**Hand-over after the visit to the palletizing-robot builder**

The customer builds robots for feed and fertiliser plants. He wants a pneumatic finger gripper that takes two filled bags off a roller conveyor at once and can set each down separately. He expects to buy 40 a year.

**Bags:** 50 kg each, 650 x 400 mm, 100 to 160 mm thick. They lie end to end, 693 mm between centres. The robot loads them with up to 2 g vertically and 0.5 g sideways in any direction, sometimes both together.

**Conveyor:** 50 mm rollers at 77 mm pitch, the same pitch under both bags. It is clear for 800 mm across and for 100 mm below the roller tops.

**Robot:** the wrist is the customer's own pattern. It has a 63 mm spigot, two 8 mm dowels and twelve M12 threads on a 160 mm circle, with screws entering from the tool side. Only those screws may stand above the wrist face. He supplies two air hoses at 0.5 MPa (G1/4), and 24 V at up to 1 A through a 26-pin plug.

**Limits:** 1150 mm wide, 1500 mm long and 600 mm below the wrist face in any position. Mass 130 kg at most, without bags.

**Duty:** six picks a minute, 4000 hours a year, in abrasive dust. Opening and closing may take half a second each.

**Safety and service:**
- A closed gripper keeps its bags if the air fails.
- The robot must know whether bags are present and whether the gripper is closed.
- A fitter must be able to release all trapped air by hand.
- A bent finger must be changeable on site without stripping the tool.
- Surfaces that touch bags must not rust or shed paint.

**Cost:** works cost under 9,000 euros. We are a small-lot gripper builder. There is no money for dies or patterns that serve one product only, and two fitters do all the assembly.

## Design

**What the bags ask of the tool**

At 2 g a bag weighs 981 N, so each side carries 490 N. Sideways, 0.5 g is 245 N.

Across the conveyor, the gripper's sides can block the bag. Along it, only friction holds. On weight alone that needs a coefficient of 245 / 490 = 0.5, which a dusty bag on steel will not give reliably. So each bag is also pressed from above. With 460 N of push, friction works on both faces: 245 / (490 + 460 + 460) = 0.17.

**Fingers that swing, not slide**

Fingers could slide in from the sides. Each row would travel at least 165 mm, on guides that carry the whole tipping moment in abrasive dust. A hinged row needs only a shaft and two sealed bearings.

I hinge each row 223 mm from the centre line and 186.5 mm below the wrist face. Shut, the finger tips are 70 mm apart. At 40 degrees they are 486 mm apart between centres, which passes a 400 mm bag. The tips dip to about 75 mm below the bag's underside on the way, inside the conveyor's 100 mm.

The gap between rollers is 77 - 50 = 27 mm. A 16 mm finger leaves 5.5 mm on each side. Nine fingers per row at 77 mm, with the combs centred 346.5 mm from the middle, keep one pitch under both bags.

**One cylinder for each row**

One cylinder could drive both rows of a station through a link. It would need twice the piston area, so about 89 mm bore and in practice a stock 100. The link would also cross the space above the bag, where the pressing shoes go. I give each row its own 63 mm cylinder, and throttles match the speeds.

An upright cylinder on a level lever, 238 mm from pin to rear end, would reach 501 mm above the finger soles. The wrist face is at 450. Laid level and pointing outward, the cylinders make the tool 1017 mm wide over their rear ends, which the brief allows.

The lever has a 116 mm radius and leans 23 degrees outward when shut. Its pin moves 116 x (sin 23° + sin 17°) = 79 mm, within an 80 mm stroke.

**Torque to hold a bag**

The rod side has 2803 mm² and pulls 1400 N at 0.5 MPa. On a 107 mm arm that is 150 N m, or 135 N m moving, after about a tenth for friction.

- Half a bag at 2 g: 490 N x 0.123 m = 60 N m.
- Its shoe: 230 N x 0.126 m = 29 N m.
- 0.5 g sideways on a 100 mm bag: 245 N x 0.198 m = 48 N m.

The sum is 138 N m. Friction does not work against holding, so 150 N m stands against it. By estimate, the inertia of the row and the shoe themselves uses up the 12 N m that remain, so there is no margin. At 0.4 MPa, where the robot still runs, 120 N m meets about 132. The row needs a larger bore, or a longer lever and stroke. Beyond that, a pilot check valve on the shutting port traps the air, and the row gives only as far as that air compresses.

**Stopping the opening stroke**

Opening uses the full bore: 1559 N x 111 mm = 173 N m. Two shock absorbers at 58 mm radius take 1490 N each. Over 11.8 mm the cylinder puts 17.6 J into each, against a 31 J rating. Less friction and the row's weight, at 0.15 m/s that acts as about 1470 kg of the 1550 allowed, so the speed must be measured before release. They meet hardened strikers on the arms. Shutting, the cylinder's own cushion and cover stop the row.

**Shaft, arms and fingers**

The shaft is 25 mm C45 in bearings 215 mm apart, with the lever in the middle. The cylinder bends it with 1559 x 215 / 4 = 84 N m. Taken on the 21 mm left under the keyseat, that is 92 MPa. Torsion raises it to 124 MPa, and it reverses, so fatigue at the keyseat must be worked out. The hubs are keyed and pressed on, because their torque reverses with every bag. Clevis and trunnion pins are hardened and run in bronze. The clevis bush sees 1559 / (14 x 22) = 5 MPa; its wear in dust over 1.4 million cycles a year is to be tested.

Fingers, side plates and shoes are 304 stainless, as they touch the bags. If only fourteen fingers bear a bag at 2 g and its shoes, each carries (981 + 460) / 14 = 103 N. At 133 mm from its leg that is 34 MPa.

The crash case sets its size. One finger hooked under the conveyor takes 135 / 0.188 = 718 N. At the bar's lower face that is 718 x 197 / 402 = 352 MPa, under the 400 MPa yield that I order. At the cross hole, halfway up the bar, about half the moment acts on 177 mm³, which is again about 400 MPa. A hooked finger may therefore bend. One screw releases it.

**Pressing shoes**

Each bag gets two guided cylinders of 25 mm bore, 230 N each after friction, with 100 mm stroke. Raised, the shoes leave 183 mm above the fingers, or 180 mm under their screw heads. Lowered, they leave 83 mm.

Without their push, a bag would again need friction of 0.5 to stay in lengthwise. So a pilot check valve on each shoe's upper port traps the air if the supply fails. Should a 160 mm bag then settle by 5 mm, the air behind the piston stretches from 23 to 28 mm of stroke, and the push falls to about 180 N. The friction needed rises to 245 / (490 + 360 + 360) = 0.20.

**A frame without a welding fixture**

A welded steel frame would need a fixture and facing after welding. The cost aim and 40 a year point to stock T-slot profile: eight sawn lengths and twenty bought brackets. Two 60 x 60 rails run lengthwise, 220 mm apart inside, so the wrist screws stay reachable from below.

Half the tool and a bag at 2 g weigh about 2010 N, less than 213 mm beyond the last plate screws. That is under 214 N m per rail. Counting only the rail's top and bottom lips (5.3 cm³), the stress is at most 40 MPa.

The top plate is aluminium, 6.8 kg before holes, where steel would be 20 kg.

**Making forty a year**

No piece has its own die or pattern.
- The top plate, arms and levers are milled, so the bores and bolt circles of each share a set-up.
- Hubs, pins and spacers are turned.
- Sheet metal parts are laser-cut, and folded where needed.
- Finger bars are sawn flat bar, drilled in a jig.
- Fingers are bent from cold-drawn rod.
- The junction box is printed in PA12, as a mould would not pay.

One arm fits all eight places, and one finger bar serves either row when turned over.

Cylinders, bearings, absorbers, valves and fittings are bought.

**Air and wiring**

Each station has its own inlet and two 5/3 closed-centre valves, one for the rows and one for the shoes, so each bag can be released alone. Looped 8 mm tubes let the swing cylinders rock. A pressure switch halts the robot below 0.4 MPa.

Cylinder switches report the rows shut or open and the shoes raised, and one optical sensor per station looks for the bag. Leads gather in a distributor per station, and a trunk from each runs to the junction box under the top plate.

**Assembly and service**

Slot nuts go into the profiles first, then the frame is bracketed together. Shafts, drives, absorbers and shoes are built on the bench and bolted in as units. Tubes and leads follow, and the finger combs come last. For service, set the bags down, vent the supply and press the bleed buttons on the cylinder fittings.

**Check against the brief**

- Two 50 kg bags at 2 g with 0.5 g across: no margin, missed at 0.4 MPa, and to be tested once changed. Bag and shoe ask 138 of the 150 N m, and the inertia of the row and the shoe takes the rest, so the trapped air may have to hold.
- 0.5 g along the rows: to be tested; needs friction of 0.17.
- Bag thickness: met, 83 to 180 mm.
- Bag width: to be tested. The side plates stand 407 apart, fixed, but only 400 between their screw heads near the top, so a bulging bag will rub. Shorter spacers must widen the gap, with shorter lips on the plates to clear the fingers.
- Conveyor: met, 5.5 mm beside each finger, 75 mm deep and under 770 mm across.
- Wrist pattern, hoses and plug: met, 63 mm bore, two 8 mm and twelve M12 holes on 160 mm, two G1/4 inlets, 26 pins.
- Nothing above the wrist face but screws: not assured; the plate's own 8 mm screw heads fill their 8 mm counterbores, which must be deeper.
- Envelope: met, 1350 mm long, 1017 mm wide over the cylinders and under 1050 over their tubes, and 509 mm below the face at the lowest point of the swing.
- Mass: 105 kg estimated against 130; to be weighed.
- Opening and closing: 0.4 s planned; to be tested.
- Duty in dust: to be tested.
- Separate release, bag and closed signals: met, by a row valve, bag sensor and row switches per station.
- Bags kept on air failure: not shown yet; check valves trap the air of the rows and the shoes, but leakage is to be tested, and so is the friction of 0.17 to 0.20 that keeps a bag from sliding out lengthwise.
- Trapped air released by hand: met, two bleed buttons per cylinder.
- Finger change: met, one screw.
- Contact surfaces: met, stainless.
- Supply: met, 17 W or 0.7 A.
- Cost: not costed; parts and the two fitters' hours must be summed first.

Three points stay open. The opening tips dip 75 mm, so a bag drops about that far onto the stack; the customer has yet to say if his bags bear it. The shoes sit 73.5 mm off the bag's centre, so they press it unevenly; longer beams must centre them. The two rows of a station are matched only by their throttles; trials must show that they keep step.

After a stop, lowered shoes keep pressing, even on a caught arm, which I do not accept. A red label marks the bleed button at each upper port, which frees the arm by hand. Each check valve holds its own shoe's air, so an arm under both shoes needs both buttons. The need is still missed, as it is not shown that a caught person can reach them: before release, that must be tried from wherever an arm can be caught. If they cannot, the shoes need a bleed button at the tool's edge, which isn't in the model yet.

design.py (build123d, millimetres) builds the pieces and their assembly, and ends with product, the parts list, where each made piece names the folder of its shop programs. Its other words: bodies: what moves as one, the first standing still; joins: how the copies of a body hold; joints: a tree, each at 0 in the pose drawn; stops: copies that meet at the end of a range; loops: pins that close a linkage; followers: pushed along until they touch; cables: drawn only; order: each copy with the way it comes from, and how far; show: about six seconds of the product at work; stands: false if it is held, hung or bolted down; mounted: what a wall, door or bench holds; hosted: borne by the machine named in part_of; part_of: the larger machine; yearly: how many are made in a year; spec: the ratings, loads, sizes and flows of such a product; drives: what moves each axis; tools: tool points with their payload. Part 1 of 3:

FILE: design.py
"""Pneumatic two-bag palletizing gripper: two equal stations on one T-slot frame.

Each station has two finger rows, swung by trunnion cylinders, and two hold-down shoes.
The far station is the near one turned half a turn about the upright axis.
"""
from collections import defaultdict
from math import cos, radians, sin, tan

from build123d import *


# ---- Standard parts
CLEARANCE = {3: 3.4, 4: 4.5, 5: 5.5, 6: 6.6, 8: 9, 10: 11, 12: 13.5}
COARSE = {3: 0.5, 4: 0.7, 5: 0.8, 6: 1, 8: 1.25, 10: 1.5}
FINE = 1.5  # pitch of the M14, M16, M18 and M25 threads
CAP_HEAD = {4: (7, 3), 5: (8.5, 4), 6: (10, 5), 8: (13, 6), 12: (18, 10)}  # ISO 4762: head diameter, key
G14, G14_PITCH, G18, G18_PITCH = 13.2, 1.337, 9.7, 0.907  # ISO 228 G1/4 and G1/8
SUNK_HEAD_D, SUNK_KEY, SUNK_BELOW = 22.4, 6, 0.2  # ISO 10642 M10, and how far it lies under the face
WASHERS = {5: (5.3, 10, 1), 8: (8.4, 16, 1.6), 12: (13, 24, 2.5)}  # ISO 7089: bore, outside, thickness
DOWEL_PIN_D, DOWEL_PIN_L, DOWEL_PIN_SUNK = 4, 22, 1  # ISO 8752 spring pin
PRESS_FIT = 0.04  # by which bushes (s7) and pins are drawn over their holes
EDGE = 0.5  # lead-in of bores and shaft ends
RELIEF = 0.5  # radius of the run-out at a ground shoulder

# ---- Frame: 30 series profiles with 8 mm slots
CELL, CORE_D, CORNER_D, PROFILE_R = 30, 6.8, 3.4, 2
SLOT_W, SLOT_LIP, SLOT_ROOM, SLOT_KNEE, SLOT_FLOOR, SLOT_DEPTH = 8.2, 2.2, 16.5, 4.6, 8.4, 9
RAIL_L, RAIL_X, CROSS_L, CAP_T = 1000, 140, 800, 3
RAIL_TOP = 430
CROSS_TOP = RAIL_TOP - 2 * CELL
CROSS_BOTTOM = CROSS_TOP - 2 * CELL
LOWER_SLOT, UPPER_SLOT = CROSS_BOTTOM + CELL / 2, CROSS_TOP - CELL / 2
OUTER_Y, INNER_Y = (RAIL_L - CELL) / 2, 270
STATION_Y, SPAN = (OUTER_Y + INNER_Y) / 2, (OUTER_Y - INNER_Y) / 2
OUTER_FACE, INNER_FACE = OUTER_Y + CELL / 2, INNER_Y - CELL / 2
SIDE_L, SIDE_X = 2 * INNER_FACE, (CROSS_L - CELL) / 2
CORNER_LEG, CORNER_T, CORNER_HOLES = 58, 5, (20, 45)
NUT_TOP, NUT_BOTTOM = 0.6, 8.1

# ---- Top plate. Its robot face fits the maker's own wrist, not ISO 9409-1: a 63 H7 pilot, two 8 H7 dowel holes and,
# on PCD 160, three groups of four M12 screws that go in from below and stand out for the wrist's tapped holes.
PLATE_W, PLATE_L, PLATE_T, PLATE_R, PILOT_D = 340, 370, 20, 3, 63
ROBOT_PCD, ROBOT_THREAD, DOWEL_D = 160, 12, 8
ROBOT_ANGLES = [group + step for group in (60, 180, 300) for step in (-30, -10, 10, 30)]
DOWEL_ANGLES = (0, 120)
PLATE_HOLES = [(s * (RAIL_X + k * CELL / 2), y) for s in (-1, 1) for k in (-1, 1) for y in (-165, -55, 55, 165)]
COUNTERBORE_D, PLATE_SINK = 14, 8

# ---- Finger row, about its shaft: x outward, y along the shaft, z up
CARRIER_T, CARRIER_IN, CARRIER_OUT, CARRIER_NOTCH, CARRIER_GAP, CARRIER_BOLT_XS = 10, 68, 143, 24, 86, (-53, 53, 112)
BLOCK_H, BLOCK_L, BLOCK_W, BLOCK_FOOT, BLOCK_BOLTS, BLOCK_THREAD, BLOCK_R = 36.5, 84, 38, 12, 56, 15, 35  # UCPA205 pillow block, base tapped M10
RING_D, RING_BACK, RING_FRONT, RING_SCREW, RING_ANGLES = 34, 14.3, 19.8, 15.5, (120, 240)
PIVOT_X, PIVOT_Z = 223, CROSS_BOTTOM - CARRIER_T - BLOCK_H
SWING, ROW_TORQUE = 40, 135
SHAFT_D, SHAFT_PLAY, JOURNAL_D, SHOULDER, SHAFT_END, END_THREAD = 25, 0.04, 20, 128, 168, 18
JOURNAL_PRESS = 0.03  # r6 in the hub's H7, as the torque reverses with every bag; the hub's M6 holes take a puller
LEVER_KEY, HUB_KEY = (8, 7, 28, 4), (6, 6, 32, 3.5)  # DIN 6885 A: width, height, length, depth in the shaft
KEY_ROOM, HUB_KEY_Y = 0.3, 150  # the key's nose clocks the hub as the press begins
LEVER_R, LEVER_ANGLE, LEVER_T, LEVER_HUB, LEVER_ELBOW, LEVER_ELBOW_R, LEVER_EYE = 116, 23, 20, 24, 68, 18, 15
LUG_L, LUG_W, LUG_SCREW, SLIT = 40, 30, 31, 2
PIN_X, PIN_Z = LEVER_R * sin(radians(LEVER_ANGLE)), LEVER_R * cos(radians(LEVER_ANGLE))
HUB_L, HUB_BOSS_D, HUB_BOSS_L, FLANGE_D, FLANGE_T, SPIGOT_D, SPIGOT_PLAY = 41, 36, 11.5, 76, 10, 40, 0.04
ARM_PCD, ARM_SCREWS, END_WASHER_D, END_WASHER_T = 62, 8, 36, 4
ARM_T, ARM_R, ARM_IN, ARM_OUT, ARM_DROP, ARM_LEAN = 20, 41, 24, 55, 124, 18
ARM_POCKET_X, ARM_POCKET_W, ARM_POCKET, ARM_POCKET_DEPTH, ARM_SINK = 38, 14, (-67, -104), 3, 9
ARM_BACK = SHOULDER + HUB_BOSS_L + FLANGE_T
ARM_Y = ARM_BACK + ARM_T / 2
BAR_W, BAR_H, BAR_L, BAR_Z, BAR_SCREW_Z = 30, 40, 650, -99, 9
BAR_X = ARM_IN - BAR_W / 2
FINGERS, FINGER_PITCH, FINGER_D, FINGER_HOLE = 9, 77, 16, 16.25
FINGER_YS = [FINGER_PITCH * (k - (FINGERS - 1) / 2) for k in range(FINGERS)]
COMB_SHIFT = STATION_Y - FINGERS * FINGER_PITCH / 2  # keeps one pitch through both stations
FINGER_KNEE, FINGER_DROP, FINGER_REACH, FINGER_SLANT, FINGER_R, FINGER_TIP = 117, 176.5, 197, 22, 32, 3
SLEEVE_L, SLEEVE_D, COLLAR_D, COLLAR_L = 68, 20, 24, 15
GUIDE_T, GUIDE_TOP, GUIDE_DROP, GUIDE_R, GUIDE_CORNER = 1.5, 14, 123, 2, 4  # the plates hang plumb, 407 apart, for a bag 400 wide
GUIDE_LIP = 6.5  # ends 0.8 short of the fingers, which back it under load
GUIDE_YS = [k * FINGER_PITCH for k in (-3.5, -1.5, 1.5, 3.5)]
SPACER_D, SPACER_L = 12, 12

# ---- Swing cylinder: CG1 type with air cushions, bore 63, rod-side trunnion
BORE, STROKE, BARREL_D, BARREL_FLATS, ROD_COVER, HEAD_COVER, PISTON_L = 63, 80, 72, 69, 28, 24, 32
BARREL_L = ROD_COVER + PISTON_L + STROKE + HEAD_COVER
ROD_D, ROD_THREAD, ROD_THREAD_L, ROD_OUT, TRUNNION_IN, PORT_IN = 20, 18, 28, 50, 13, 13
COVER_HOLES, COVER_THREAD, COVER_THREAD_L = (38, 38), 10, 16  # the spare mounting holes in both covers
NEEDLE_IN, NEEDLE_D = 19, 8  # cushion needles
CLEVIS_L, CLEVIS_W, CLEVIS_SLOT, CLEVIS_R, CLEVIS_THROAT, ROD_TO_PIN = 40, 44, 22.4, 14, 22, 24
TRUNNION_X = PIN_X + ROD_TO_PIN + ROD_OUT + TRUNNION_IN
PORT_XS = (PORT_IN - TRUNNION_IN, BARREL_L - TRUNNION_IN - PORT_IN)
SWITCH_XS, SWITCH_L, SWITCH_W, SWITCH_RAIL = (31, 31 + STROKE), 22, 4, 7  # over the magnet at both ends of the stroke
PIN_D, PIN_PLAY, PIN_HEAD_D, PIN_HEAD_T, PIN_L, CLIP_D, CLIP_T, GROOVE_W = 14, 0.04, 20, 3, 49, 12, 1.3, 1.5
EYE_BUSH_D, EYE_BUSH_L = 18, 22
TRUNNION_D, TRUNNION_SEAT, TRUNNION_L, TRUNNION_HEAD_D, TRUNNION_HEAD_T, SIDE_PLAY = 18, 3, 18.5, 24, 5, 0.5
TRUNNION_THREAD, TRUNNION_TAIL, TRUNNION_NECK, TRUNNION_NECK_L = 14, 12, 11.7, 3  # the cover's M14 x 1.5 under its 18 x 3 seat
TRUNNION_KEY, TRUNNION_SOCKET, TRUNNION_DRILLED = 8, 7, 9  # hexagon socket
CHEEK_BUSH_D, CHEEK_FLANGE_D, CHEEK_FLANGE_T, CHEEK_T, CHEEK_R = 22, 28, 2, 12, 17
CHEEK_FOOT, CHEEK_TOE, CHEEK_SCREWS, CHEEK_THREAD = (-52, 8), 14, (-38, -2), 14
CHEEK_H = PIN_Z - BLOCK_H - CARRIER_T
CHEEK_PIN, CHEEK_PIN_DEPTH = sum(CHEEK_SCREWS) / 2, 17
CHEEK_Y = BARREL_FLATS / 2 + SIDE_PLAY + CHEEK_FLANGE_T + CHEEK_T / 2
CARRIER_BOLTS = [(x, s * SPAN) for x in CARRIER_BOLT_XS for s in (-1, 1)]
CARRIER_SCREWS = [(TRUNNION_X + x, s * CHEEK_Y) for x in CHEEK_SCREWS for s in (-1, 1)]
CHEEK_PINS = [(TRUNNION_X + CHEEK_PIN, s * CHEEK_Y) for s in (-1, 1)]
BLOCK_SCREWS = [(k * BLOCK_BOLTS / 2, s * SPAN) for s in (-1, 1) for k in (-1, 1)]

# ---- Shock absorbers, M14 x 1.5: heights along their axis, from the foot of the shaft's perpendicular
# Opening, the full bore gives 173 N m: 1490 N on each of a row's two absorbers, or 18 J of their 31 (22 J at 0.6 MPa).
# A row opens in 0.4 s from rest and strikes at about 150 degrees a second, or 0.15 m/s; less friction and the row's weight,
# that is 1470 kg of effective mass, before the cylinder's cushion takes its share.
# The caps land on the absorbers' bodies just before the piston would reach its cover. Shutting, the cushion alone stops the row's 1 J.
BUFFER_R, BUFFER_TILT, BUFFER_TIP, BUFFER_STROKE, BUFFER_USED, BUFFER_CAP, BUFFER_L, BUFFER_D = 58, 12.5, 3, 12, 11.8, 5, 60, 14
BUFFER_FOOT = BUFFER_TIP + BUFFER_CAP + BUFFER_STROKE
BUFFER_OFF, HOLDER_FOOT, HOLDER_H, HOLDER_END = 15, 50, 14, 16  # the axis off the cross member; the pad that it screws into
HOLDER_T, HOLDER_W, HOLDER_XS, HOLDER_LAND, HOLDER_SINK, HOLDER_R = 27, 23, (-26, 44), 11, 10, 6.5
TONGUE_L, TONGUE_W, TONGUE_H = 48, 8, 2  # lies in the slot between the two nuts
STRIKER_D, STRIKER_BORE, STRIKER_L = 16, 8.4, 24
STRIKER_OPEN = Vector(BUFFER_R, BUFFER_TIP + BUFFER_USED - STRIKER_D / 2)
STRIKER_AT = STRIKER_OPEN.rotate(Axis.Z, -BUFFER_TILT - SWING)
HOLDER_Z = LOWER_SLOT - PIVOT_Z

# ---- Hold-down: guided cylinder with the hole patterns of the MGPM25
SHOE_X, SHOE_Y, PRESS_BORE, PRESS_STROKE, SHOE_FORCE = 97, 420, 25, 100, 230
PRESS_T, PRESS_W, PRESS_H, PRESS_GAP, PRESS_PLATE, PRESS_FLOOR, PRESS_PISTON = 42, 93, 137.5, 6, 10, 15, 16.5
PRESS_RODS, PRESS_PORTS, PRESS_SWITCH, PRESS_END, PRESS_SCREWS = 64, (17, 129.5), 122, (38, 91), (26, 78)
PRESS_Z = CROSS_TOP - 5 - PRESS_H
PRESS_MOUNTS = [(y, z) for y in (-17, 17) for z in (17, 61)]
HANGER_T, HANGER_R, HANGER_W, HANGER_H, HANGER_FLANGE, HANGER_SCREW = 6, 9, 70, 137, 47, 22
HANGER_REACH = RAIL_X + CELL / 2 - SHOE_X - PRESS_T / 2
BEAM_L, BEAM_W, BEAM_T, BEAM_SINK, BEAM_SINK_D, SHOE_SCREW_Y = 200, 40, 10, 6.5, 11, 89
SHOE_L, SHOE_W, SHOE_T, RIM_D, RIM_GAP, SHOE_EYE_D, SHOE_EYE = 502, 50, 2, 8, 0.6, 12, (13, 228)
LABEL_SIZE, LABEL_AT = (28, 30, 0.5), (-28, 119)  # on the cylinder's face, beside the upper port's bleed button

# ---- Air: 5/3 valves, push-in fittings, inlet
VALVE_X, VALVE_OUT, VALVE_W, VALVE_H, VALVE_BACK, VALVE_FRONT, COIL_L = 73, 32, 22, 35, 26, 41, 42
VALVE_PORTS, VALVE_SCREW, AIR_BAR = 18, (19, 9), 5
ANGLE_T, ANGLE_W, ANGLE_FOOT, ANGLE_LEG, ANGLE_HOLES = 8, 30, 50, 60, (20, 40)
TUBE_D, FEED_D, TEE_H, TEE_L, FEED_H, FEED_L = 8, 10, 21, 44, 24, 50
THROTTLE_H, THROTTLE_L = 14, 28
PILOT_TUBE_D, PILOT_L, GAUGE_PORT, GAUGE_D, GAUGE_L = 4, 18, 16, 16, 30  # pilot lines and pressure switch
INLET_X, INLET_SCREWS, INLET_H, BULKHEAD_AT, BULKHEAD_D, SPARE_AT, SPARE_D = 320, (0, 26, 52), 61, (103, 30), 20, (132, 38), 12
INLET_T, INLET_R = 3, 3
INLET_LEG = [(-12, -14), (78, -14), (116, 42), (116, INLET_H), (-12, INLET_H)]
INLET_FLANGE = [(-12, 0), (116, 0), (116, 9), (154, 45), (140, 60), (72, 60), (-12, 9)]
CLIP_X, TUBE_LOOP = 218, (-10, 18, 15, 33)  # the tie: its centre across and off the slot, its width and height

# ---- Wiring
BOX_Y, BOX_L, BOX_W, BOX_H, BOX_WALL, BOX_FLOOR, BOX_R = 146, 170, 84, 54, 3, 4, 6  # it hangs clear of the robot's screws
BRIM_W, BRIM_T, LID_T, CORD_D, CORD_OUT, CORD_GROOVE = 10, 7, 4, 3, 0.5, (3.6, 2)  # the foam cord is squeezed by a third
BOX_SCREWS, BOX_THREAD, BOARD_SCREWS, LID_PITCH, LID_OUT = (90, 50), 13, (120, 50), 66, 6
LID_HOLES = [(k * LID_PITCH, s * (BOX_W / 2 + LID_OUT)) for s in (-1, 1) for k in (-1, 0, 1)] + [(s * (BOX_L / 2 + LID_OUT), 0) for s in (-1, 1)]
BOARD_L, BOARD_W, BOARD_T, BOARD_Z = 130, 60, 1.6, 13
HEADER_AT, TERMINAL_AT = (0, -17), (28, 19)
GLAND_D, GLAND_X, GLAND_Z, JACKET_END, SOCKET_D, SOCKET_FLAT, SOCKET_TAIL = 16, 66, 27, 4, 25, 11.7, 9
MANIFOLD_X, MANIFOLD_L, MANIFOLD_H, MANIFOLD_SCREWS, TRUNK_X, PLUG_L = 56, 184, 17, 168, 65, 26
SOCKET_XS = [13 * k - 69 for k in range(10)]
EYE_X, EYE_T = -58, 17
LEAD_LOOP, LANE_CLIP_X, VALVE_CLIP_X, TRUNK_CLIP_Y, TRUNK_TURN_Y, COVER_X, COVER_L = (0, 5, 25, 8), -60, 103, -165, -20, 260, 130

BASE = (Align.CENTER, Align.CENTER, Align.MIN)
HUNG = (Align.CENTER, Align.CENTER, Align.MAX)


# ======== Sketches and features that several pieces share
def turned(points, axis=Axis.Z, mode=Mode.ADD, reliefs=()):
    """Revolves a half section: (radius, z) about Z, or (x, radius) about X."""
    with BuildSketch(Plane.XZ) as half:
        Polygon(*points, align=None)
        for centre in reliefs:
            with Locations(centre):
                Circle(RELIEF, mode=Mode.SUBTRACT)
    revolve(half.sketch, axis, mode=mode)


def round_corners(sketch, spots, radius):
    """Fillets the corners of a sketch that lie nearest to the spots."""
    corners = sketch.vertices()
    fillet([corners.sort_by_distance(spot)[0] for spot in spots], radius)


def cross_hole(start, heading, d, depth):
    """A flat-bottomed hole from start along heading."""
    with Locations(Plane(start, z_dir=heading)):
        Cylinder(d / 2, depth, align=BASE, mode=Mode.SUBTRACT)


def tapped_hole(start, heading, d, depth):
    """A blind thread, with its tap drill three pitches deeper and the drill's point."""
    core = d - COARSE[d] if d != 8 else 6.8
    floor = depth + 3 * COARSE[d]
    cross_hole(start, heading, d, depth)
    cross_hole(start, heading, core, floor)
    with Locations(Plane(start, z_dir=heading).offset(floor)):
        Cone(core / 2, 0, core / 2 * tan(radians(20)), align=BASE, mode=Mode.SUBTRACT)


def hexagon(flats, z0, z1, mode=Mode.ADD):
    with BuildSketch(Plane.XY.offset(z0)) as face:
        RegularPolygon(flats / 2, 6, major_radius=False)
    extrude(face.sketch, z1 - z0, mode=mode)


def ring(bore, outside, length, z0=0):
    with BuildPart() as part:
        with BuildSketch(Plane.XY.offset(z0)):
            Circle(outside / 2)
            Circle(bore / 2, mode=Mode.SUBTRACT)
        extrude(amount=length)
    return part.part


def keyway_top(d, key):
    """From the axis to the floor of a hub's keyway."""
    return d / 2 - key[3] + key[1] + KEY_ROOM


def tangent_link(a, ra, b, rb):
    """The four corners of the band that joins two circles."""
    a, b = Vector(a), Vector(b)
    along = (b - a).normalized()
    lean = (ra - rb) / (b - a).length
    normals = [along * lean + along.rotate(Axis.Z, 90) * s * (1 - lean**2) ** 0.5 for s in (-1, 1)]
    return [a + normals[0] * ra, b + normals[0] * rb, b + normals[1] * rb, a + normals[1] * ra]


# ======== Frame
def profile_section(columns):
    """The 30 x 60 (one column of cells) or 60 x 60 (two) T-slot section."""
    cells_x, cells_y = [CELL * (k - (columns - 1) / 2) for k in range(columns)], (-CELL / 2, CELL / 2)
    half = [(SLOT_W / 2, 0), (SLOT_W / 2, -SLOT_LIP), (SLOT_ROOM / 2, -SLOT_LIP), (SLOT_ROOM / 2, -SLOT_KNEE), (SLOT_FLOOR / 2, -SLOT_DEPTH)]
    slot = [*half[::-1], *((-x, y) for x, y in half)]
    if columns == 1:
        quarter = [(12.8, 4.5), (9.5, 4.5), (4.7, 9)]
    else:
        quarter = [(27.8, 4.5), (24.5, 4.5), (19.7, 9), (12, 9), (9, 12), (9, 19.7), (4.5, 24.5), (4.5, 27.8)]
    upper = [*quarter, *((-x, y) for x, y in quarter[::-1])]
    with BuildSketch() as section:
        RectangleRounded(columns * CELL, 2 * CELL, PROFILE_R)
        ends = [Location((x, s * CELL), 90 - 90 * s) for x in cells_x for s in (-1, 1)]
        sides = [Location((s * columns * CELL / 2, y), -90 * s) for y in cells_y for s in (-1, 1)]
        with Locations(*ends, *sides):
            Polygon(*slot, align=None, mode=Mode.SUBTRACT)
        Polygon(*upper, *((-x, -y) for x, y in upper), align=None, mode=Mode.SUBTRACT)
        with Locations(*((x, y) for x in cells_x for y in cells_y)):
            Circle(CORE_D / 2, mode=Mode.SUBTRACT)
        with GridLocations(columns * CELL - 7, 2 * CELL - 7, 2, 2):
            Circle(CORNER_D / 2, mode=Mode.SUBTRACT)
    return section.sketch


def profile(columns, length):
    section = profile_section(columns)
    with BuildPart() as part:
        extrude(section, length / 2, both=True)
    return part.part


def make_rail():
    return profile(2, RAIL_L)


def make_cross_member():
    return profile(1, CROSS_L)


def make_side_member():
    return profile(1, SIDE_L)


def make_end_cap(columns):
    with BuildPart() as part:
        with BuildSketch():
            RectangleRounded(columns * CELL, 2 * CELL, PROFILE_R)
        extrude(amount=CAP_T)
        chamfer(part.edges().group_by(Axis.Z)[-1], 0.8)
        with GridLocations(CELL, CELL, columns, 2):
            Cylinder(CORE_D / 2 + PRESS_FIT, 8, align=HUNG)
    return part.part


def make_slot_nut(d):
    """Slides along x; z = 0 is the profile's face."""
    half = [(3.8, -NUT_TOP), (3.8, -SLOT_LIP), (7.8, -SLOT_LIP), (7.8, -4.4), (4.5, -NUT_BOTTOM)]
    with BuildPart() as part:
        with BuildSketch(Plane.YZ):
            Polygon(*half[::-1], *((-y, z) for y, z in half), align=None)
        extrude(amount=d + 2, both=True)
        Hole(d / 2)
    return part.part


def corner_bracket(width, foot_holes, wall_holes):
    with BuildPart() as part:
        with BuildSketch(Plane.XZ) as section:
            Polygon((0, 0), (CORNER_LEG, 0), (CORNER_LEG, CORNER_T), (CORNER_T, CORNER_T), (CORNER_T, CORNER_LEG), (0, CORNER_LEG), align=None)
            round_corners(section, [(CORNER_T, CORNER_T), (CORNER_LEG, CORNER_T), (CORNER_T, CORNER_LEG)], 3)
        extrude(amount=width / 2, both=True)
        for x, y in foot_holes:
            cross_hole((x, y, 0), (0, 0, 1), CLEARANCE[6], CORNER_T)
        for z, y in wall_holes:
            cross_hole((0, y, z), (1, 0, 0), CLEARANCE[6], CORNER_T)
    return part.part


NARROW_HOLES = [(x, 0) for x in CORNER_HOLES], [(CELL / 2, 0), (3 * CELL / 2, 0)]
WIDE_HOLES = ([(x, s * CELL / 2) for x in CORNER_HOLES for s in (-1, 1)],) * 2


def make_corner_bracket():
    return corner_bracket(CELL - 2, *NARROW_HOLES)


def make_wide_bracket():
    return corner_bracket(2 * CELL - 2, *WIDE_HOLES)


def grid(size):
    return [(a * size[0] / 2, b * size[1] / 2) for a, b in ((-1, -1), (1, -1), (1, 1), (-1, 1))]


def on_circle(d, angles):
    return [(d / 2 * cos(radians(a)), d / 2 * sin(radians(a))) for a in angles]


def top_plate_outline():
    with BuildSketch() as outline:
        RectangleRounded(PLATE_W, PLATE_L, PLATE_R)
    return outline.sketch


def make_top_plate():
    outline = top_plate_outline()
    with BuildPart() as part:
        extrude(outline, PLATE_T)
        Hole(PILOT_D / 2)  # for the wrist's spigot
        chamfer(part.edges().group_by(Axis.Z)[-1], EDGE)
        with Locations(Plane.XY.offset(PLATE_T)):
            with Locations(*on_circle(ROBOT_PCD, ROBOT_ANGLES)):
                Hole(CLEARANCE[ROBOT_THREAD] / 2)
            with Locations(*on_circle(ROBOT_PCD, DOWEL_ANGLES)):
                Hole(DOWEL_D / 2)
            with Locations(*PLATE_HOLES):
                CounterBoreHole(CLEARANCE[8] / 2, COUNTERBORE_D / 2, PLATE_SINK)
        for x, y in grid(BOX_SCREWS):
            tapped_hole((x, BOX_Y + y, 0), (0, 0, 1), 5, BOX_THREAD)
    return part.part


# ======== Finger row
def carrier_outline():
    wide = SPAN + CELL / 2
    half = [(CARRIER_NOTCH, CARRIER_GAP), (-CARRIER_IN, CARRIER_GAP), (-CARRIER_IN, wide), (CARRIER_OUT - 15, wide), (CARRIER_OUT, wide - 30)]
    with BuildSketch() as outline:
        Polygon(*half[::-1], *((x, -y) for x, y in half), align=None)
        fillet(outline.vertices(), 5)
    return outline.sketch


def make_carrier_plate():
    outline = carrier_outline()
    with BuildPart() as part:
        extrude(outline, CARRIER_T)
        with Locations(*CARRIER_BOLTS):
            Hole(CLEARANCE[8] / 2)
        with Locations(*CARRIER_SCREWS):
            Hole(CLEARANCE[6] / 2)
        with Locations(*CHEEK_PINS):
            Hole(DOWEL_PIN_D / 2)
        with Locations(*((x, y, CARRIER_T) for x, y in BLOCK_SCREWS)):
            CounterSinkHole(CLEARANCE[10] / 2, SUNK_HEAD_D / 2 + SUNK_BELOW, counter_sink_angle=90)
    return part.part


def make_pillow_block():
    """Housing with the outer ring and seals; the shaft runs along z, the foot looks to +x."""
    with BuildPart() as part:
        Cylinder(BLOCK_R, 24)
        with BuildSketch():
            Polygon((0, -BLOCK_R + 1), (BLOCK_H - BLOCK_FOOT, -38), (BLOCK_H - BLOCK_FOOT, 38), (0, BLOCK_R - 1), align=None)
        extrude(amount=10, both=True)
        with BuildSketch(Plane.YZ.offset(BLOCK_H)):
            RectangleRounded(BLOCK_L, BLOCK_W, 5)
        extrude(amount=-BLOCK_FOOT)
        for k in (-1, 1):
            cross_hole((BLOCK_H, k * BLOCK_BOLTS / 2, 0), (-1, 0, 0), 10, BLOCK_THREAD)
        seal = RING_D / 2 + 0.05
        turned([(0, -12), (26, -12), (26, -7.5), (seal, -7.5), (seal, -4.05), (23.05, -4.05), (23.05, 4.05), (seal, 4.05), (seal, 7.5), (26, 7.5), (26, 12), (0, 12)], mode=Mode.SUBTRACT)
    return part.part


def make_bearing_ring():
    """The insert's inner ring, with the balls and cage as one band."""
    bore, rim = SHAFT_D / 2, RING_D / 2
    with BuildPart() as part:
        turned([(bore, -RING_BACK), (rim, -RING_BACK), (rim, -4), (23, -4), (23, 4), (rim, 4), (rim, RING_FRONT), (bore, RING_FRONT)])
        for way in on_circle(2, RING_ANGLES):
            cross_hole((0, 0, RING_SCREW), way, 6, RING_D)
    return part.part


KEYSEATS = [(SHAFT_D, LEVER_KEY, 0), (JOURNAL_D, HUB_KEY, -HUB_KEY_Y), (JOURNAL_D, HUB_KEY, HUB_KEY_Y)]


def make_shaft():
    seat, journal = (SHAFT_D - SHAFT_PLAY) / 2, (JOURNAL_D + JOURNAL_PRESS) / 2
    half = [(seat, SHOULDER - EDGE), (seat - EDGE, SHOULDER), (journal, SHOULDER), (journal, SHAFT_END - 1), (journal - 1, SHAFT_END), (0, SHAFT_END)]
    with BuildPart() as part:
        turned([*((r, -z) for r, z in half[::-1]), *half], reliefs=[(journal, s * (SHOULDER + RELIEF)) for s in (-1, 1)])
        for s in (-1, 1):
            tapped_hole((0, 0, s * SHAFT_END), (0, 0, -s), 8, END_THREAD)
        for d, (width, height, length, depth), z in KEYSEATS:
            with BuildSketch(Plane.YZ.offset(d / 2 - depth)):
                with Locations((0, z)):
                    SlotOverall(length, width, rotation=90)
            extrude(amount=height, mode=Mode.SUBTRACT)
    return part.part


def make_key(key):
    width, height, length, _ = key
    with BuildPart() as part:
        with BuildSketch(Plane.YZ):
            SlotOverall(length - 0.1, width - 0.02, rotation=90)
        extrude(amount=height)
    return part.part


def lever_outline():
    """x runs from the shaft up to the elbow; the eye leans outward."""
    elbow, eye = (LEVER_ELBOW, 0), (PIN_Z, PIN_X)
    with BuildSketch() as outline:
        for centre, r in (((0, 0), LEVER_HUB), (elbow, LEVER_ELBOW_R), (eye, LEVER_EYE)):
            with Locations(centre):
                Circle(r)
        Polygon(*tangent_link((0, 0), LEVER_HUB, elbow, LEVER_ELBOW_R), align=None)
        Polygon(*tangent_link(elbow, LEVER_ELBOW_R, eye, LEVER_EYE), align=None)
        Rectangle(LUG_L, LUG_W, align=(Align.MAX, Align.CENTER))
        round_corners(outline, [(LEVER_ELBOW - 8, LEVER_ELBOW_R + 1)], 30)
        round_corners(outline, [(-19, s * LUG_W / 2) for s in (-1, 1)], 9)
        round_corners(outline, [(-LUG_L, s * LUG_W / 2) for s in (-1, 1)], 2)
    return outline.sketch


def make_crank_lever():
    outline = lever_outline()
    with BuildPart() as part:
        extrude(outline, LEVER_T / 2, both=True)
        Hole(SHAFT_D / 2)
        with Locations((PIN_Z, PIN_X)):
            Hole(EYE_BUSH_D / 2)
        chamfer([e for e in part.edges().filter_by(GeomType.CIRCLE) if e.is_closed], EDGE)
        Box(keyway_top(SHAFT_D, LEVER_KEY), LEVER_KEY[0], LEVER_T, align=(Align.MIN, Align.CENTER, Align.CENTER), mode=Mode.SUBTRACT)
        Box(LUG_L, SLIT, LEVER_T, align=(Align.MAX, Align.CENTER, Align.CENTER), mode=Mode.SUBTRACT)
        cross_hole((-LUG_SCREW, 0, 0), (0, 1, 0), CLEARANCE[8], LUG_W)
        cross_hole((-LUG_SCREW, 0, 0), (0, -1, 0), 8, LUG_W)
    return part.part


def hub_outside():
    """(radius, z) from the boss's end to the spigot's."""
    boss, flange, spigot, face = HUB_BOSS_D / 2, FLANGE_D / 2, (SPIGOT_D - SPIGOT_PLAY) / 2, HUB_BOSS_L + FLANGE_T
    return [(boss - EDGE, 0), (boss, EDGE), (boss, HUB_BOSS_L), (flange - EDGE, HUB_BOSS_L), (flange, HUB_BOSS_L + EDGE),
            (flange, face - EDGE), (flange - EDGE, face), (spigot, face), (spigot, HUB_L - 1), (spigot - 1, HUB_L)]


ARM_HOLES = on_circle(ARM_PCD, [360 / ARM_SCREWS * k for k in range(ARM_SCREWS)])


def make_arm_hub():
    bore = JOURNAL_D / 2
    with BuildPart() as part:
        turned([*hub_outside(), (bore + EDGE, HUB_L), (bore, HUB_L - EDGE), (bore, EDGE), (bore + EDGE, 0)])
        Box(keyway_top(JOURNAL_D, HUB_KEY), HUB_KEY[0], HUB_L, align=(Align.MIN, Align.CENTER, Align.MIN), mode=Mode.SUBTRACT)
        with Locations(*ARM_HOLES):
            Hole(3)
    return part.part


def bush_section(bore, outside, length):
    r, big = bore / 2, outside / 2
    return [(r, 0), (big, 0), (big, length - EDGE), (big - EDGE, length), (r, length)]


def plain_bush(bore, outside, length):
    with BuildPart() as part:
        turned(bush_section(bore, outside, length))
    return part.part


def make_end_washer():
    return plain_bush(CLEARANCE[8], END_WASHER_D, END_WASHER_T)


def make_striker():
    """Hardened: it meets the absorber's steel cap along a line."""
    return plain_bush(STRIKER_BORE, STRIKER_D, STRIKER_L)


def make_plate_spacer():
    return plain_bush(CLEARANCE[6], SPACER_D, SPACER_L)


def arm_outline():
    lean = radians(ARM_LEAN)
    touch = (ARM_R * cos(lean), ARM_R * sin(lean))
    elbow = (ARM_OUT, touch[1] - (ARM_OUT - touch[0]) / tan(lean))
    with BuildSketch() as outline:
        Circle(ARM_R)
        Polygon((ARM_IN, 0), (ARM_IN, -ARM_DROP), (ARM_OUT, -ARM_DROP), elbow, touch, align=None)
        round_corners(outline, [elbow], 60)
        round_corners(outline, [(ARM_OUT, -ARM_DROP), (ARM_IN, -0.8 * ARM_R)], 9)
        round_corners(outline, [(ARM_IN, -ARM_DROP)], 5)
    return outline.sketch


BAR_SCREW_ZS = [BAR_Z + s * BAR_SCREW_Z for s in (-1, 1)]


def make_swing_arm():
    """The same on both faces, so that one piece serves all eight places."""
    outline = arm_outline()
    with BuildPart() as part:
        extrude(outline, ARM_T / 2, both=True)
        Hole(SPIGOT_D / 2)
        chamfer(part.edges().group_by(Axis.Z)[0] + part.edges().group_by(Axis.Z)[-1], EDGE)
        with Locations(*ARM_HOLES):
            Hole(CLEARANCE[6] / 2)
        with Locations(STRIKER_AT):
            Hole(4)
        for s in (-1, 1):
            with BuildSketch(Plane.XY.offset(s * ARM_T / 2)):
                SlotArc(Edge.make_line(*((ARM_POCKET_X, y) for y in ARM_POCKET)), ARM_POCKET_W)
            extrude(amount=-s * ARM_POCKET_DEPTH, mode=Mode.SUBTRACT)
        for y in BAR_SCREW_ZS:
            cross_hole((ARM_OUT, y, 0), (-1, 0, 0), CLEARANCE[8], ARM_OUT - ARM_IN)
            cross_hole((ARM_OUT, y, 0), (-1, 0, 0), COUNTERBORE_D, ARM_SINK)
    return part.part


BAR_ARM_HOLES = [(s * ARM_Y - COMB_SHIFT, k * BAR_SCREW_Z) for s in (-1, 1) for k in (-1, 1)]


def make_finger_bar():
    """Turned over, it serves the opposite row."""
    with BuildPart() as part:
        Box(BAR_W, BAR_L, BAR_H)
        with Locations(*((0, y) for y in FINGER_YS)):
            Hole(FINGER_HOLE / 2)
        for y in FINGER_YS:
            cross_hole((0, y, 0), (1, 0, 0), CLEARANCE[6], BAR_W)
        for y, z in BAR_ARM_HOLES:
            cross_hole((BAR_W / 2, y, z), (-1, 0, 0), 8, BAR_W)
        for y in GUIDE_YS:
            cross_hole((BAR_W / 2, y, 0), (-1, 0, 0), 6, BAR_W)
    return part.part


FINGER_CORNERS = [(0, 0), (0, -FINGER_KNEE), (-(FINGER_DROP - FINGER_KNEE) * tan(radians(FINGER_SLANT)), -FINGER_DROP), (-FINGER_REACH, -FINGER_DROP)]


def make_finger():
    """Cold-drawn 304, ordered with a yield of 400 MPa or more. One finger alone stalls its row at 240 MPa if its tip is blocked square to its path,
    and at 350 if it hooks under the conveyor; at 0.6 MPa that is 420, or 0.6 of its plastic moment. One screw changes it after a crash."""
    with BuildPart() as part:
        with BuildLine(Plane.XZ) as path:
            FilletPolyline(*FINGER_CORNERS, radius=FINGER_R)
        with BuildSketch():
            Circle(FINGER_D / 2)
        sweep(path=path.line)
        chamfer([f.outer_wire().edge() for f in part.faces().filter_by(GeomType.PLANE)], FINGER_TIP)
        cross_hole((FINGER_D, 0, -BAR_H / 2), (-1, 0, 0), 6, 2 * FINGER_D)
    return part.part


def sleeve_outside():
    neck, collar = SLEEVE_D / 2, COLLAR_D / 2
    return [(collar, 0), (collar, COLLAR_L), (neck, COLLAR_L + collar - neck), (neck, SLEEVE_L - EDGE), (neck - EDGE, SLEEVE_L)]


def make_finger_sleeve():
    """The finger's shoulder: it stops under the bar when the cross hole is in line with the screw."""
    with BuildPart() as part:
        turned([(FINGER_HOLE / 2, 0), *sleeve_outside(), (FINGER_HOLE / 2, SLEEVE_L)])
    return part.part


def folded_section(corners, t, r):
    """A strip of bent sheet: corners of one face, the metal to the left of them."""
    near = [Vector(corner) for corner in corners]
    normals = [(b - a).normalized().rotate(Axis.Z, 90) for a, b in zip(near, near[1:])]
    turns = list(zip([normals[0], *normals], [*normals, normals[-1]]))
    far = [spot + (n1 + n2) * t / (1 + n1.dot(n2)) for spot, (n1, n2) in zip(near, turns)]
    with BuildSketch() as section:
        Polygon(*near, *far[::-1], align=None)
        for a, b, (n1, n2) in list(zip(near, far, turns))[1:-1]:
            inner, outer = (b, a) if n1.cross(n2).Z > 0 else (a, b)
            round_corners(section, [inner], r)
            round_corners(section, [outer], r + t)
    return section.sketch


def make_side_plate():
    """Keeps the bag off the finger legs; x along the row, y down, z toward the bag."""
    section = folded_section([(-GUIDE_TOP, 0), (GUIDE_DROP, 0), (GUIDE_DROP, -GUIDE_LIP)], GUIDE_T, GUIDE_R)
    with BuildPart() as part:
        extrude(Plane.YZ * section, BAR_L / 2, both=True)
        fillet([e for e in part.edges().filter_by(GeomType.LINE) if abs(e.length - GUIDE_T) < 1e-3], GUIDE_CORNER)
        with Locations(*((x, 0) for x in GUIDE_YS)):
            Hole(CLEARANCE[6] / 2)
    return part.part


# ======== Swing cylinder and its mount; the origin is on the trunnion and the rod points to -x
FRONT = -TRUNNION_IN
PISTON_X = FRONT + ROD_COVER + STROKE
ROD_END = FRONT - ROD_OUT
TRUNNION_DEPTH = TRUNNION_SEAT + TRUNNION_TAIL + 1
# The cylinder's wearing parts: from x, length, bore, outside; the seals at their free size
ROD_SEAL, ROD_BUSH = (FRONT + 1, 6, ROD_D - 1.2, 28), (FRONT + 9, 17, ROD_D + 0.06, 24)
PISTON_SEAL, PISTON_MAGNET, WEAR_RING = (PISTON_X + 4, 6, 53, BORE + 1.4), (PISTON_X + 13, 6, 48, 60), (PISTON_X + 22, 7, 59, BORE - 0.06)


def liner_section(x, length, bore, outside):
    return [(x, bore / 2), (x + length, bore / 2), (x + length, outside / 2), (x, outside / 2)]


def make_liner(liner):
    with BuildPart() as part:
        turned(liner_section(*liner), Axis.X)
    return part.part


def make_swing_cylinder():
    back, r, flat = FRONT + BARREL_L, BARREL_D / 2, BARREL_FLATS / 2
    room = (FRONT + ROD_COVER, back - HEAD_COVER)
    with BuildPart() as part:
        turned([(FRONT - 2, ROD_D / 2 + 0.2), (room[0], ROD_D / 2 + 0.2), (room[0], BORE / 2), (room[1], BORE / 2), (room[1], 0), (back + 2, 0), (back + 2, 16), (back, 16),
                (back, r - 2), (back - 2, r), (room[1] - 1, r), (room[1] - 2, r - 1), (room[0] + 2, r - 1), (room[0] + 1, r), (FRONT + 2, r), (FRONT, r - 2), (FRONT, 16), (FRONT - 2, 16)], Axis.X)
        for liner in (ROD_SEAL, ROD_BUSH):
            turned(liner_section(*liner), Axis.X, Mode.SUBTRACT)
        for x, way in zip(PORT_XS, (1, -1)):
            with Locations(*((x, s * (flat + 2), 0) for s in (-1, 1))):
                Box(ROD_COVER + 2, 4, BARREL_D, mode=Mode.SUBTRACT)
            with Locations((x, 0, flat + 2)):
                Box(ROD_COVER + 2, BARREL_D, 4, mode=Mode.SUBTRACT)
            cross_hole((x, 0, flat), (0, 0, -1), G14, 10)
            cross_hole((x, 0, flat), (0, 0, -1), 6, 17)
            cross_hole((x, 0, 21), (way, 0, 0), 5, 17)
            for s in (-1, 1):
                cross_hole((x, s * flat, 0), (0, -s, 0), TRUNNION_D, TRUNNION_SEAT)
                cross_hole((x, s * flat, 0), (0, -s, 0), TRUNNION_THREAD, TRUNNION_DEPTH)
        for x, way in ((FRONT, 1), (back, -1)):
            for y, z in grid(COVER_HOLES):
                cross_hole((x, y, z), (way, 0, 0), COVER_THREAD, COVER_THREAD_L)
            with Locations(Plane((x + way * NEEDLE_IN, 0, 0), z_dir=(0, 1, 1)).offset(r - 3)):
                Cylinder(NEEDLE_D / 2, 5, align=BASE)
        with Locations((sum(SWITCH_XS) / 2, 0, 2 - r)):
            Box(STROKE + 26, 12, SWITCH_RAIL + 1, align=HUNG)
        with Locations((sum(SWITCH_XS) / 2, 0, 1 - r - SWITCH_RAIL)):
            Box(STROKE + 26, SWITCH_W, SWITCH_W, align=BASE, mode=Mode.SUBTRACT)
    return part.part


def make_swing_rod():
    tail = PISTON_X + PISTON_L
    with BuildPart() as part:
        turned([(ROD_END, 0), (tail, 0), (tail, BORE / 2 - 0.4), (PISTON_X, BORE / 2 - 0.4), (PISTON_X, ROD_D / 2), (ROD_END + ROD_THREAD_L, ROD_D / 2),
                (ROD_END + ROD_THREAD_L, ROD_THREAD / 2), (ROD_END + 1, ROD_THREAD / 2), (ROD_END, ROD_THREAD / 2 - 1)], Axis.X)
        for x, length, bore, _ in (PISTON_SEAL, PISTON_MAGNET, WEAR_RING):
            turned(liner_section(x, length, bore, BORE), Axis.X, Mode.SUBTRACT)
        with Locations(*((ROD_END + ROD_THREAD_L + 5, s * ROD_D / 2, 0) for s in (-1, 1))):
            Box(8, 2, ROD_D, mode=Mode.SUBTRACT)
    return part.part


def make_cylinder_switch():
    """Lies in its groove along x; the lead leaves to -z."""
    with BuildPart() as part:
        Box(SWITCH_L, SWITCH_W, SWITCH_W, align=BASE)
        Box(6, SWITCH_W, 4, align=HUNG)
    return part.part


def make_plain_nut(d, flats, height):
    with BuildPart() as part:
        hexagon(flats, 0, height)
        turned([(0, 0), (flats / 2, 0), (0.6 * flats, 0.06 * flats), (0.6 * flats, height - 0.06 * flats), (flats / 2, height), (0, height)], mode=Mode.INTERSECT)
        Hole(d / 2)
    return part.part


def make_rod_clevis():
    with BuildPart() as part:
        with BuildSketch(Plane.XZ):
            Circle(CLEVIS_R)
            Rectangle(CLEVIS_THROAT + 8, 2 * CLEVIS_R, align=(Align.MIN, Align.CENTER))
        extrude(amount=CLEVIS_W / 2, both=True)
        chamfer(part.edges().filter_by(Axis.Z).group_by(Axis.X)[-1], 7)
        turned([(CLEVIS_THROAT, 0), (CLEVIS_L, 0), (CLEVIS_L, CLEVIS_R - 0.5), (CLEVIS_THROAT, CLEVIS_R - 0.5)], Axis.X)
        Box(2 * CLEVIS_THROAT, CLEVIS_SLOT, 2 * CLEVIS_R, mode=Mode.SUBTRACT)
        cross_hole((0, -CLEVIS_W / 2, 0), (0, 1, 0), PIN_D, CLEVIS_W)
        cross_hole((CLEVIS_THROAT, 0, 0), (1, 0, 0), ROD_THREAD, CLEVIS_L)
    return part.part


GROOVE_Z = CLEVIS_W + SIDE_PLAY


def make_clevis_pin():
    r, head = (PIN_D - PIN_PLAY) / 2, PIN_HEAD_D / 2
    with BuildPart() as part:
        turned([(0, -PIN_HEAD_T), (head, -PIN_HEAD_T), (head, 0), (r, 0), (r, GROOVE_Z), (CLIP_D / 2, GROOVE_Z), (CLIP_D / 2, GROOVE_Z + GROOVE_W),
                (r, GROOVE_Z + GROOVE_W), (r, PIN_L - 1), (r - 1, PIN_L), (0, PIN_L)], reliefs=[(r, RELIEF)])
    return part.part


def make_trunnion_pin():
    """Screws into the cylinder's cover until its journal bottoms in the seat."""
    r, head, neck, tail = (TRUNNION_D - PIN_PLAY) / 2, TRUNNION_HEAD_D / 2, TRUNNION_NECK / 2, TRUNNION_THREAD / 2
    start, tip, floor = TRUNNION_L + TRUNNION_NECK_L, TRUNNION_L + TRUNNION_TAIL, TRUNNION_DRILLED - TRUNNION_HEAD_T
    drilled = [(0, floor + TRUNNION_KEY / 2 * tan(radians(20))), (TRUNNION_KEY / 2, floor), (TRUNNION_KEY / 2, -TRUNNION_HEAD_T)]
    with BuildPart() as part:
        turned([*drilled, (head, -TRUNNION_HEAD_T), (head, 0), (r, 0), (r, TRUNNION_L - EDGE), (r - EDGE, TRUNNION_L), (neck, TRUNNION_L), (neck, start),
                (tail, start), (tail, tip - 1), (tail - 1, tip), (0, tip)], reliefs=[(r, RELIEF)])
        hexagon(TRUNNION_KEY, -TRUNNION_HEAD_T, TRUNNION_SOCKET - TRUNNION_HEAD_T, Mode.SUBTRACT)
    return part.part


def make_cheek_bush():
    with BuildPart() as part:
        turned(bush_section(TRUNNION_D, CHEEK_BUSH_D + PRESS_FIT, CHEEK_T))
        turned([(TRUNNION_D / 2, -CHEEK_FLANGE_T), (CHEEK_FLANGE_D / 2, -CHEEK_FLANGE_T), (CHEEK_FLANGE_D / 2, 0), (TRUNNION_D / 2, 0)])
    return part.part


def cheek_outline():
    toe, heel = (CHEEK_FOOT[0], CHEEK_TOE - CHEEK_H), (CHEEK_FOOT[1], -CHEEK_H)
    with BuildSketch() as outline:
        Circle(CHEEK_R)
        Polygon(heel, tangent_link(heel, 0, (0, 0), CHEEK_R)[1], tangent_link(toe, 0, (0, 0), CHEEK_R)[2], toe, (toe[0], -CHEEK_H), align=None)
        round_corners(outline, [toe], 8)
    return outline.sketch


def make_trunnion_cheek():
    outline = cheek_outline()
    with BuildPart() as part:
        extrude(outline, CHEEK_T / 2, both=True)
        Hole(CHEEK_BUSH_D / 2)
        chamfer([e for e in part.edges().filter_by(GeomType.CIRCLE) if e.is_closed], EDGE)
        for x in CHEEK_SCREWS:
            tapped_hole((x, -CHEEK_H, 0), (0, 1, 0), 6, CHEEK_THREAD)
        cross_hole((CHEEK_PIN, -CHEEK_H, 0), (0, 1, 0), DOWEL_PIN_D, CHEEK_PIN_DEPTH)
    return part.part


# ======== Shock absorbers
def on_holder(across, along):
    """A spot beside the absorber's axis, from the holder's underside, in the holder's x (along the slot) and y (up from it)."""
    return Vector(BUFFER_R + across, HOLDER_FOOT + along).rotate(Axis.Z, -BUFFER_TILT) - Vector(0, HOLDER_Z)


def holder_outline():
    heel, wall, half, slope = HOLDER_XS[0] - HOLDER_LAND, HOLDER_XS[1] + HOLDER_LAND, HOLDER_W / 2, tan(radians(BUFFER_TILT))
    toe, nose = on_holder(HOLDER_END, 0), on_holder(HOLDER_END, HOLDER_H)
    knee, nook = (toe.X - (-half - toe.Y) / slope, -half), (wall, nose.Y + (nose.X - wall) * slope)
    with BuildSketch() as outline:
        Polygon((heel, -half), knee, toe, nose, nook, (wall, half), (heel, half), align=None)
        round_corners(outline, [knee, nook], HOLDER_R)
        round_corners(outline, [(heel, -half), toe, nose, (wall, half), (heel, half)], 2)
    return outline.sketch


def tongue_outline():
    with BuildSketch() as outline:
        with Locations((sum(HOLDER_XS) / 2, 0)):
            RectangleRounded(TONGUE_L, TONGUE_W, 2)
    return outline.sketch


def make_absorber_holder():
    """z = 0 lies on the cross member. The tongue alone bears the absorber's 1790 N at 0.6 MPa, with 165 MPa on the slot's lips."""
    outline, tongue, seat = holder_outline(), tongue_outline(), on_holder(0, 0)
    with BuildPart() as part:
        extrude(outline, HOLDER_T)
        extrude(tongue, -TONGUE_H)
        with Locations(*((x, 0, HOLDER_T) for x in HOLDER_XS)):
            CounterBoreHole(CLEARANCE[8] / 2, COUNTERBORE_D / 2, HOLDER_SINK)
        cross_hole(seat + Vector(0, 0, BUFFER_OFF), on_holder(0, 1) - seat, BUFFER_D, HOLDER_H)
    return part.part


def make_mirrored_holder():
    holder = make_absorber_holder()
    with BuildPart() as part:
        mirror(holder, Plane.XY)
    return part.part


def make_shock_absorber():
    """z = 0 is the face that the plunger leaves."""
    r = BUFFER_D / 2
    with BuildPart() as part:
        turned([(2.45, 0), (r - 1, 0), (r, 1), (r, BUFFER_L - 1), (r - 1, BUFFER_L), (0, BUFFER_L), (0, 30), (4.05, 30), (4.05, 12), (2.45, 12)])
        with Locations((0, 0, BUFFER_L)):
            Box(BUFFER_D, 1.2, 1.5, align=HUNG, mode=Mode.SUBTRACT)
    return part.part


def make_absorber_plunger():
    tip = -BUFFER_STROKE - BUFFER_CAP
    with BuildPart() as part:
        turned([(0, tip), (4, tip), (5, tip + 1), (5, -BUFFER_STROKE), (2.4, -BUFFER_STROKE), (2.4, 12), (4, 12), (4, 17), (0, 17)])
    return part.part


# ======== Hold-down; the origin is under the cylinder's body, its ports look to -x
def make_guided_cylinder():
    face = -PRESS_T / 2
    with BuildPart() as part:
        Box(PRESS_T, PRESS_W, PRESS_H, align=BASE)
        chamfer(part.edges().filter_by(Axis.Z), 3)
        cross_hole((0, 0, 0), (0, 0, 1), 12.06, PRESS_FLOOR)
        cross_hole((0, 0, PRESS_FLOOR), (0, 0, 1), PRESS_BORE, PRESS_STROKE + PRESS_PISTON)
        with GridLocations(0, PRESS_RODS, 1, 2):
            Hole(8.03)
        for z in PRESS_PORTS:
            cross_hole((face, 0, z), (1, 0, 0), G18, 7)
            cross_hole((face, 0, z), (1, 0, 0), 3.5, 11)
        for y, z in PRESS_MOUNTS:
            cross_hole((-face, y, z), (-1, 0, 0), 6, 13)
        with GridLocations(0, PRESS_W, 1, 2):
            Box(SWITCH_W, 2 * SWITCH_W, PRESS_H, align=BASE, mode=Mode.SUBTRACT)
    return part.part


def make_guided_slide():
    top, r = PRESS_FLOOR + PRESS_STROKE, PRESS_BORE / 2 - 0.04
    with BuildPart() as part:
        with Locations((0, 0, -PRESS_GAP)):
            Box(*PRESS_END, PRESS_PLATE, align=HUNG)
            with Locations(*grid(PRESS_SCREWS)):
                Hole(3)
            with GridLocations(0, PRESS_RODS, 1, 2):
                Cylinder(8, PRESS_H, align=BASE)
        turned([(0, -PRESS_GAP), (6, -PRESS_GAP), (6, top), (r, top), (r, top + PRESS_PISTON), (0, top + PRESS_PISTON)])
    return part.part


HANGER_HOLES = [(y, PRESS_Z + z - CROSS_TOP) for y, z in PRESS_MOUNTS]


def make_cylinder_hanger():
    """The leg lies on z = 0; the flange's top is y = 0."""
    section = folded_section([(-HANGER_H, 0), (0, 0), (0, HANGER_FLANGE)], HANGER_T, HANGER_R)
    with BuildPart() as part:
        extrude(Plane.YZ * section, HANGER_W / 2, both=True)
        with Locations(*HANGER_HOLES):
            Hole(CLEARANCE[6] / 2)
        for s in (-1, 1):
            cross_hole((s * HANGER_SCREW, 0, HANGER_REACH), (0, -1, 0), CLEARANCE[6], HANGER_T)
    return part.part


BEAM_HOLES = grid(PRESS_SCREWS[::-1])


def make_shoe_beam():
    """z = 0 lies against the cylinder's plate."""
    with BuildPart() as part:
        Box(BEAM_L, BEAM_W, BEAM_T, align=BASE)
        with Locations(Plane.XY.offset(BEAM_T)):
            with Locations(*BEAM_HOLES):
                CounterBoreHole(CLEARANCE[6] / 2, BEAM_SINK_D / 2, BEAM_SINK)
            with GridLocations(2 * SHOE_SCREW_Y, 0, 2, 1):
                Hole(CLEARANCE[6] / 2)
    return part.part


def shoe_outline():
    with BuildSketch() as outline:
        SlotOverall(SHOE_L, SHOE_W, rotation=90)
        with GridLocations(2 * SHOE_EYE[0], 2 * SHOE_EYE[1], 2, 2):
            Circle(SHOE_EYE_D / 2, mode=Mode.SUBTRACT)
        with GridLocations(0, 2 * SHOE_SCREW_Y, 1, 2):
            Circle(CLEARANCE[6] / 2, mode=Mode.SUBTRACT)
    return outline.sketch


def make_shoe_plate():
    outline = shoe_outline()
    with BuildPart() as part:
        extrude(outline, SHOE_T)
    return part.part

def make_shoe_rim():
    """Stiffens the shoe; the gap between its ends is closed by one of the stitches."""
    r, end = SHOE_W / 2, (SHOE_L - SHOE_W) / 2
    with BuildPart() as part:
        with BuildLine() as path:
            Line((r, RIM_GAP / 2), (r, end))
            ThreePointArc((r, end), (0, end + r), (-r, end))
            Line((-r, end), (-r, -end))
            ThreePointArc((-r, -end), (0, -end - r), (r, -end))
            Line((r, -end), (r, -RIM_GAP / 2))
        with BuildSketch(Plane((r, RIM_GAP / 2, 0), z_dir=(0, 1, 0))):
            Circle(RIM_D / 2)
        sweep(path=path.line)
    return part.part


def make_release_label():
    """Marks the bleed button that frees a caught arm."""
    with BuildPart() as part:
        Box(*LABEL_SIZE, align=BASE)
    return part.part


# ======== Air
ANGLE_TAPS = [(a * VALVE_SCREW[1], VALVE_OUT + b * VALVE_SCREW[0]) for a in (-1, 1) for b in (-1, 1)]


def make_valve_bracket():
    """A slice of angle: the foot lies on z = 0 and reaches to +y; the leg's outer face is y = 0."""
    with BuildPart() as part:
        with BuildSketch(Plane.YZ):
            Rectangle(ANGLE_FOOT, ANGLE_T, align=Align.MIN)
            Rectangle(ANGLE_T, ANGLE_LEG, align=Align.MIN)
        extrude(amount=ANGLE_W / 2, both=True)
        with Locations(*((0, y) for y in ANGLE_HOLES)):
            Hole(CLEARANCE[6] / 2)
        for x, z in ANGLE_TAPS:
            cross_hole((x, 0, z), (0, 1, 0), 4, ANGLE_T)
    return part.part


def make_valve():
    """Without current the spool centres and shuts all five ports."""
    top, a = VALVE_H / 2, VALVE_PORTS / 2
    with BuildPart() as part:
        with Locations(((VALVE_FRONT - VALVE_BACK) / 2, 0, 0)):
            Box(VALVE_FRONT + VALVE_BACK, VALVE_W, VALVE_H)
        chamfer(part.edges().filter_by(Axis.X), 1)
        with Locations(*(((VALVE_BACK + VALVE_FRONT) / 2, s * VALVE_W / 4, top) for s in (-1, 1))):
            Cylinder(2.5, 1.5, align=BASE)  # hand buttons
        for x, s, d in ((-a, 1, G14), (a, 1, G14), (0, -1, G14), (-2 * a, -1, G18), (2 * a, -1, G18)):
            cross_hole((x, 0, s * top), (0, 0, -s), d, 9)
            cross_hole((x, 0, s * top), (0, 0, -s), 5, top + 1)
        for x in (-a, a):
            cross_hole((x - 3, 0, 0), (1, 0, 0), 8, a + 6)
        for s in (-1, 1):
            cross_hole((s * VALVE_SCREW[0], -VALVE_W / 2, VALVE_SCREW[1]), (0, 1, 0), 4.3, VALVE_W)
    return part.part


def make_valve_coil():
    """Both pilots lie in this one block."""
    with BuildPart() as part:
        with Locations((VALVE_FRONT, 0, -5)):
            Box(COIL_L - 8, VALVE_W, 25, align=(Align.MIN, Align.CENTER, Align.CENTER))
        chamfer(part.edges().filter_by(Axis.X), 2)
        with Locations(Plane((VALVE_FRONT + COIL_L - 8, 0, -5), z_dir=(1, 0, 0))):
            Cylinder(7, 8, align=BASE)
    return part.part


LEAD_AT = (VALVE_FRONT + COIL_L - 2, 0, 17)


def make_coil_plug():
    """Keyed, with three poles: one for each pilot, and 0 V."""
    with BuildPart() as part:
        with Locations((VALVE_FRONT + 3, 0, 7.5)):
            Box(28, VALVE_W - 1, 19, align=(Align.MIN, Align.CENTER, Align.MIN))
        fillet(part.edges().filter_by(Axis.Z), 3)
        with Locations(Plane(LEAD_AT, z_dir=(-1, 0, 0))):
            Cylinder(6, 10, align=BASE)
    return part.part


def push_in(thread, tube, height, reaches, flats, knob=False, pilot=None, port=False):
    """A push-in fitting: the thread points to -z, the mouths lie at these reaches along x.
    knob: a throttle's needle and a bleed button. pilot: a small mouth at the back, with a passage this long. port: G1/8 in its head."""
    r = tube / 2 + 3.5
    with BuildPart() as part:
        Cylinder(thread / 2, 6, align=HUNG)
        hexagon(flats, 0, 5)
        Cylinder(flats / 2 - 0.3, height + (8 if knob else GAUGE_PORT if port else 0), align=BASE)
        low, high = min(*reaches, -5), max(reaches)
        with Locations(Plane((low, 0, height), z_dir=(1, 0, 0))):
            Cylinder(r, high - low, align=BASE)
        if knob:
            hexagon(9, height + 8, height + 12)
            Cylinder(2, height + 16, align=BASE)
            with Locations((0, 0, height + 15)):
                Cylinder(4.5, 5, align=BASE)
            with Locations(Plane((0, 0, height), z_dir=(0, 1, 0))):
                Cylinder(3, 13, align=BASE)
        if pilot:
            with Locations(Plane((0, 0, height), z_dir=(-1, 0, 0))):
                Cylinder(4.5, PILOT_L, align=BASE)
            cross_hole((-PILOT_L, 0, height), (1, 0, 0), PILOT_TUBE_D + 0.2, 9)
            cross_hole((-PILOT_L, 0, height), (1, 0, 0), 2.5, pilot)
        if port:
            cross_hole((0, 0, height + GAUGE_PORT), (0, 0, -1), G18, 7)
            cross_hole((0, 0, height), (0, 0, 1), 4, GAUGE_PORT)
        cross_hole((0, 0, -6), (0, 0, 1), 5, height + 7)
        for x in reaches:
            cross_hole((x, 0, height), (-x, 0, 0), tube + 0.2, 15)
            cross_hole((x, 0, height), (-x, 0, 0), 6, abs(x) + 3)
    return part.part


def make_speed_controller():
    """On the opening port; its small mouth taps the line for the check valve's pilot."""
    return push_in(G14, TUBE_D, THROTTLE_H, [THROTTLE_L], 17, knob=True, pilot=PILOT_L)


def make_check_valve():
    """On the shutting port: air leaves the cylinder only while the pilot has pressure, or by the bleed button."""
    return push_in(G14, TUBE_D, THROTTLE_H, [THROTTLE_L], 19, knob=True, pilot=PILOT_L - 6)
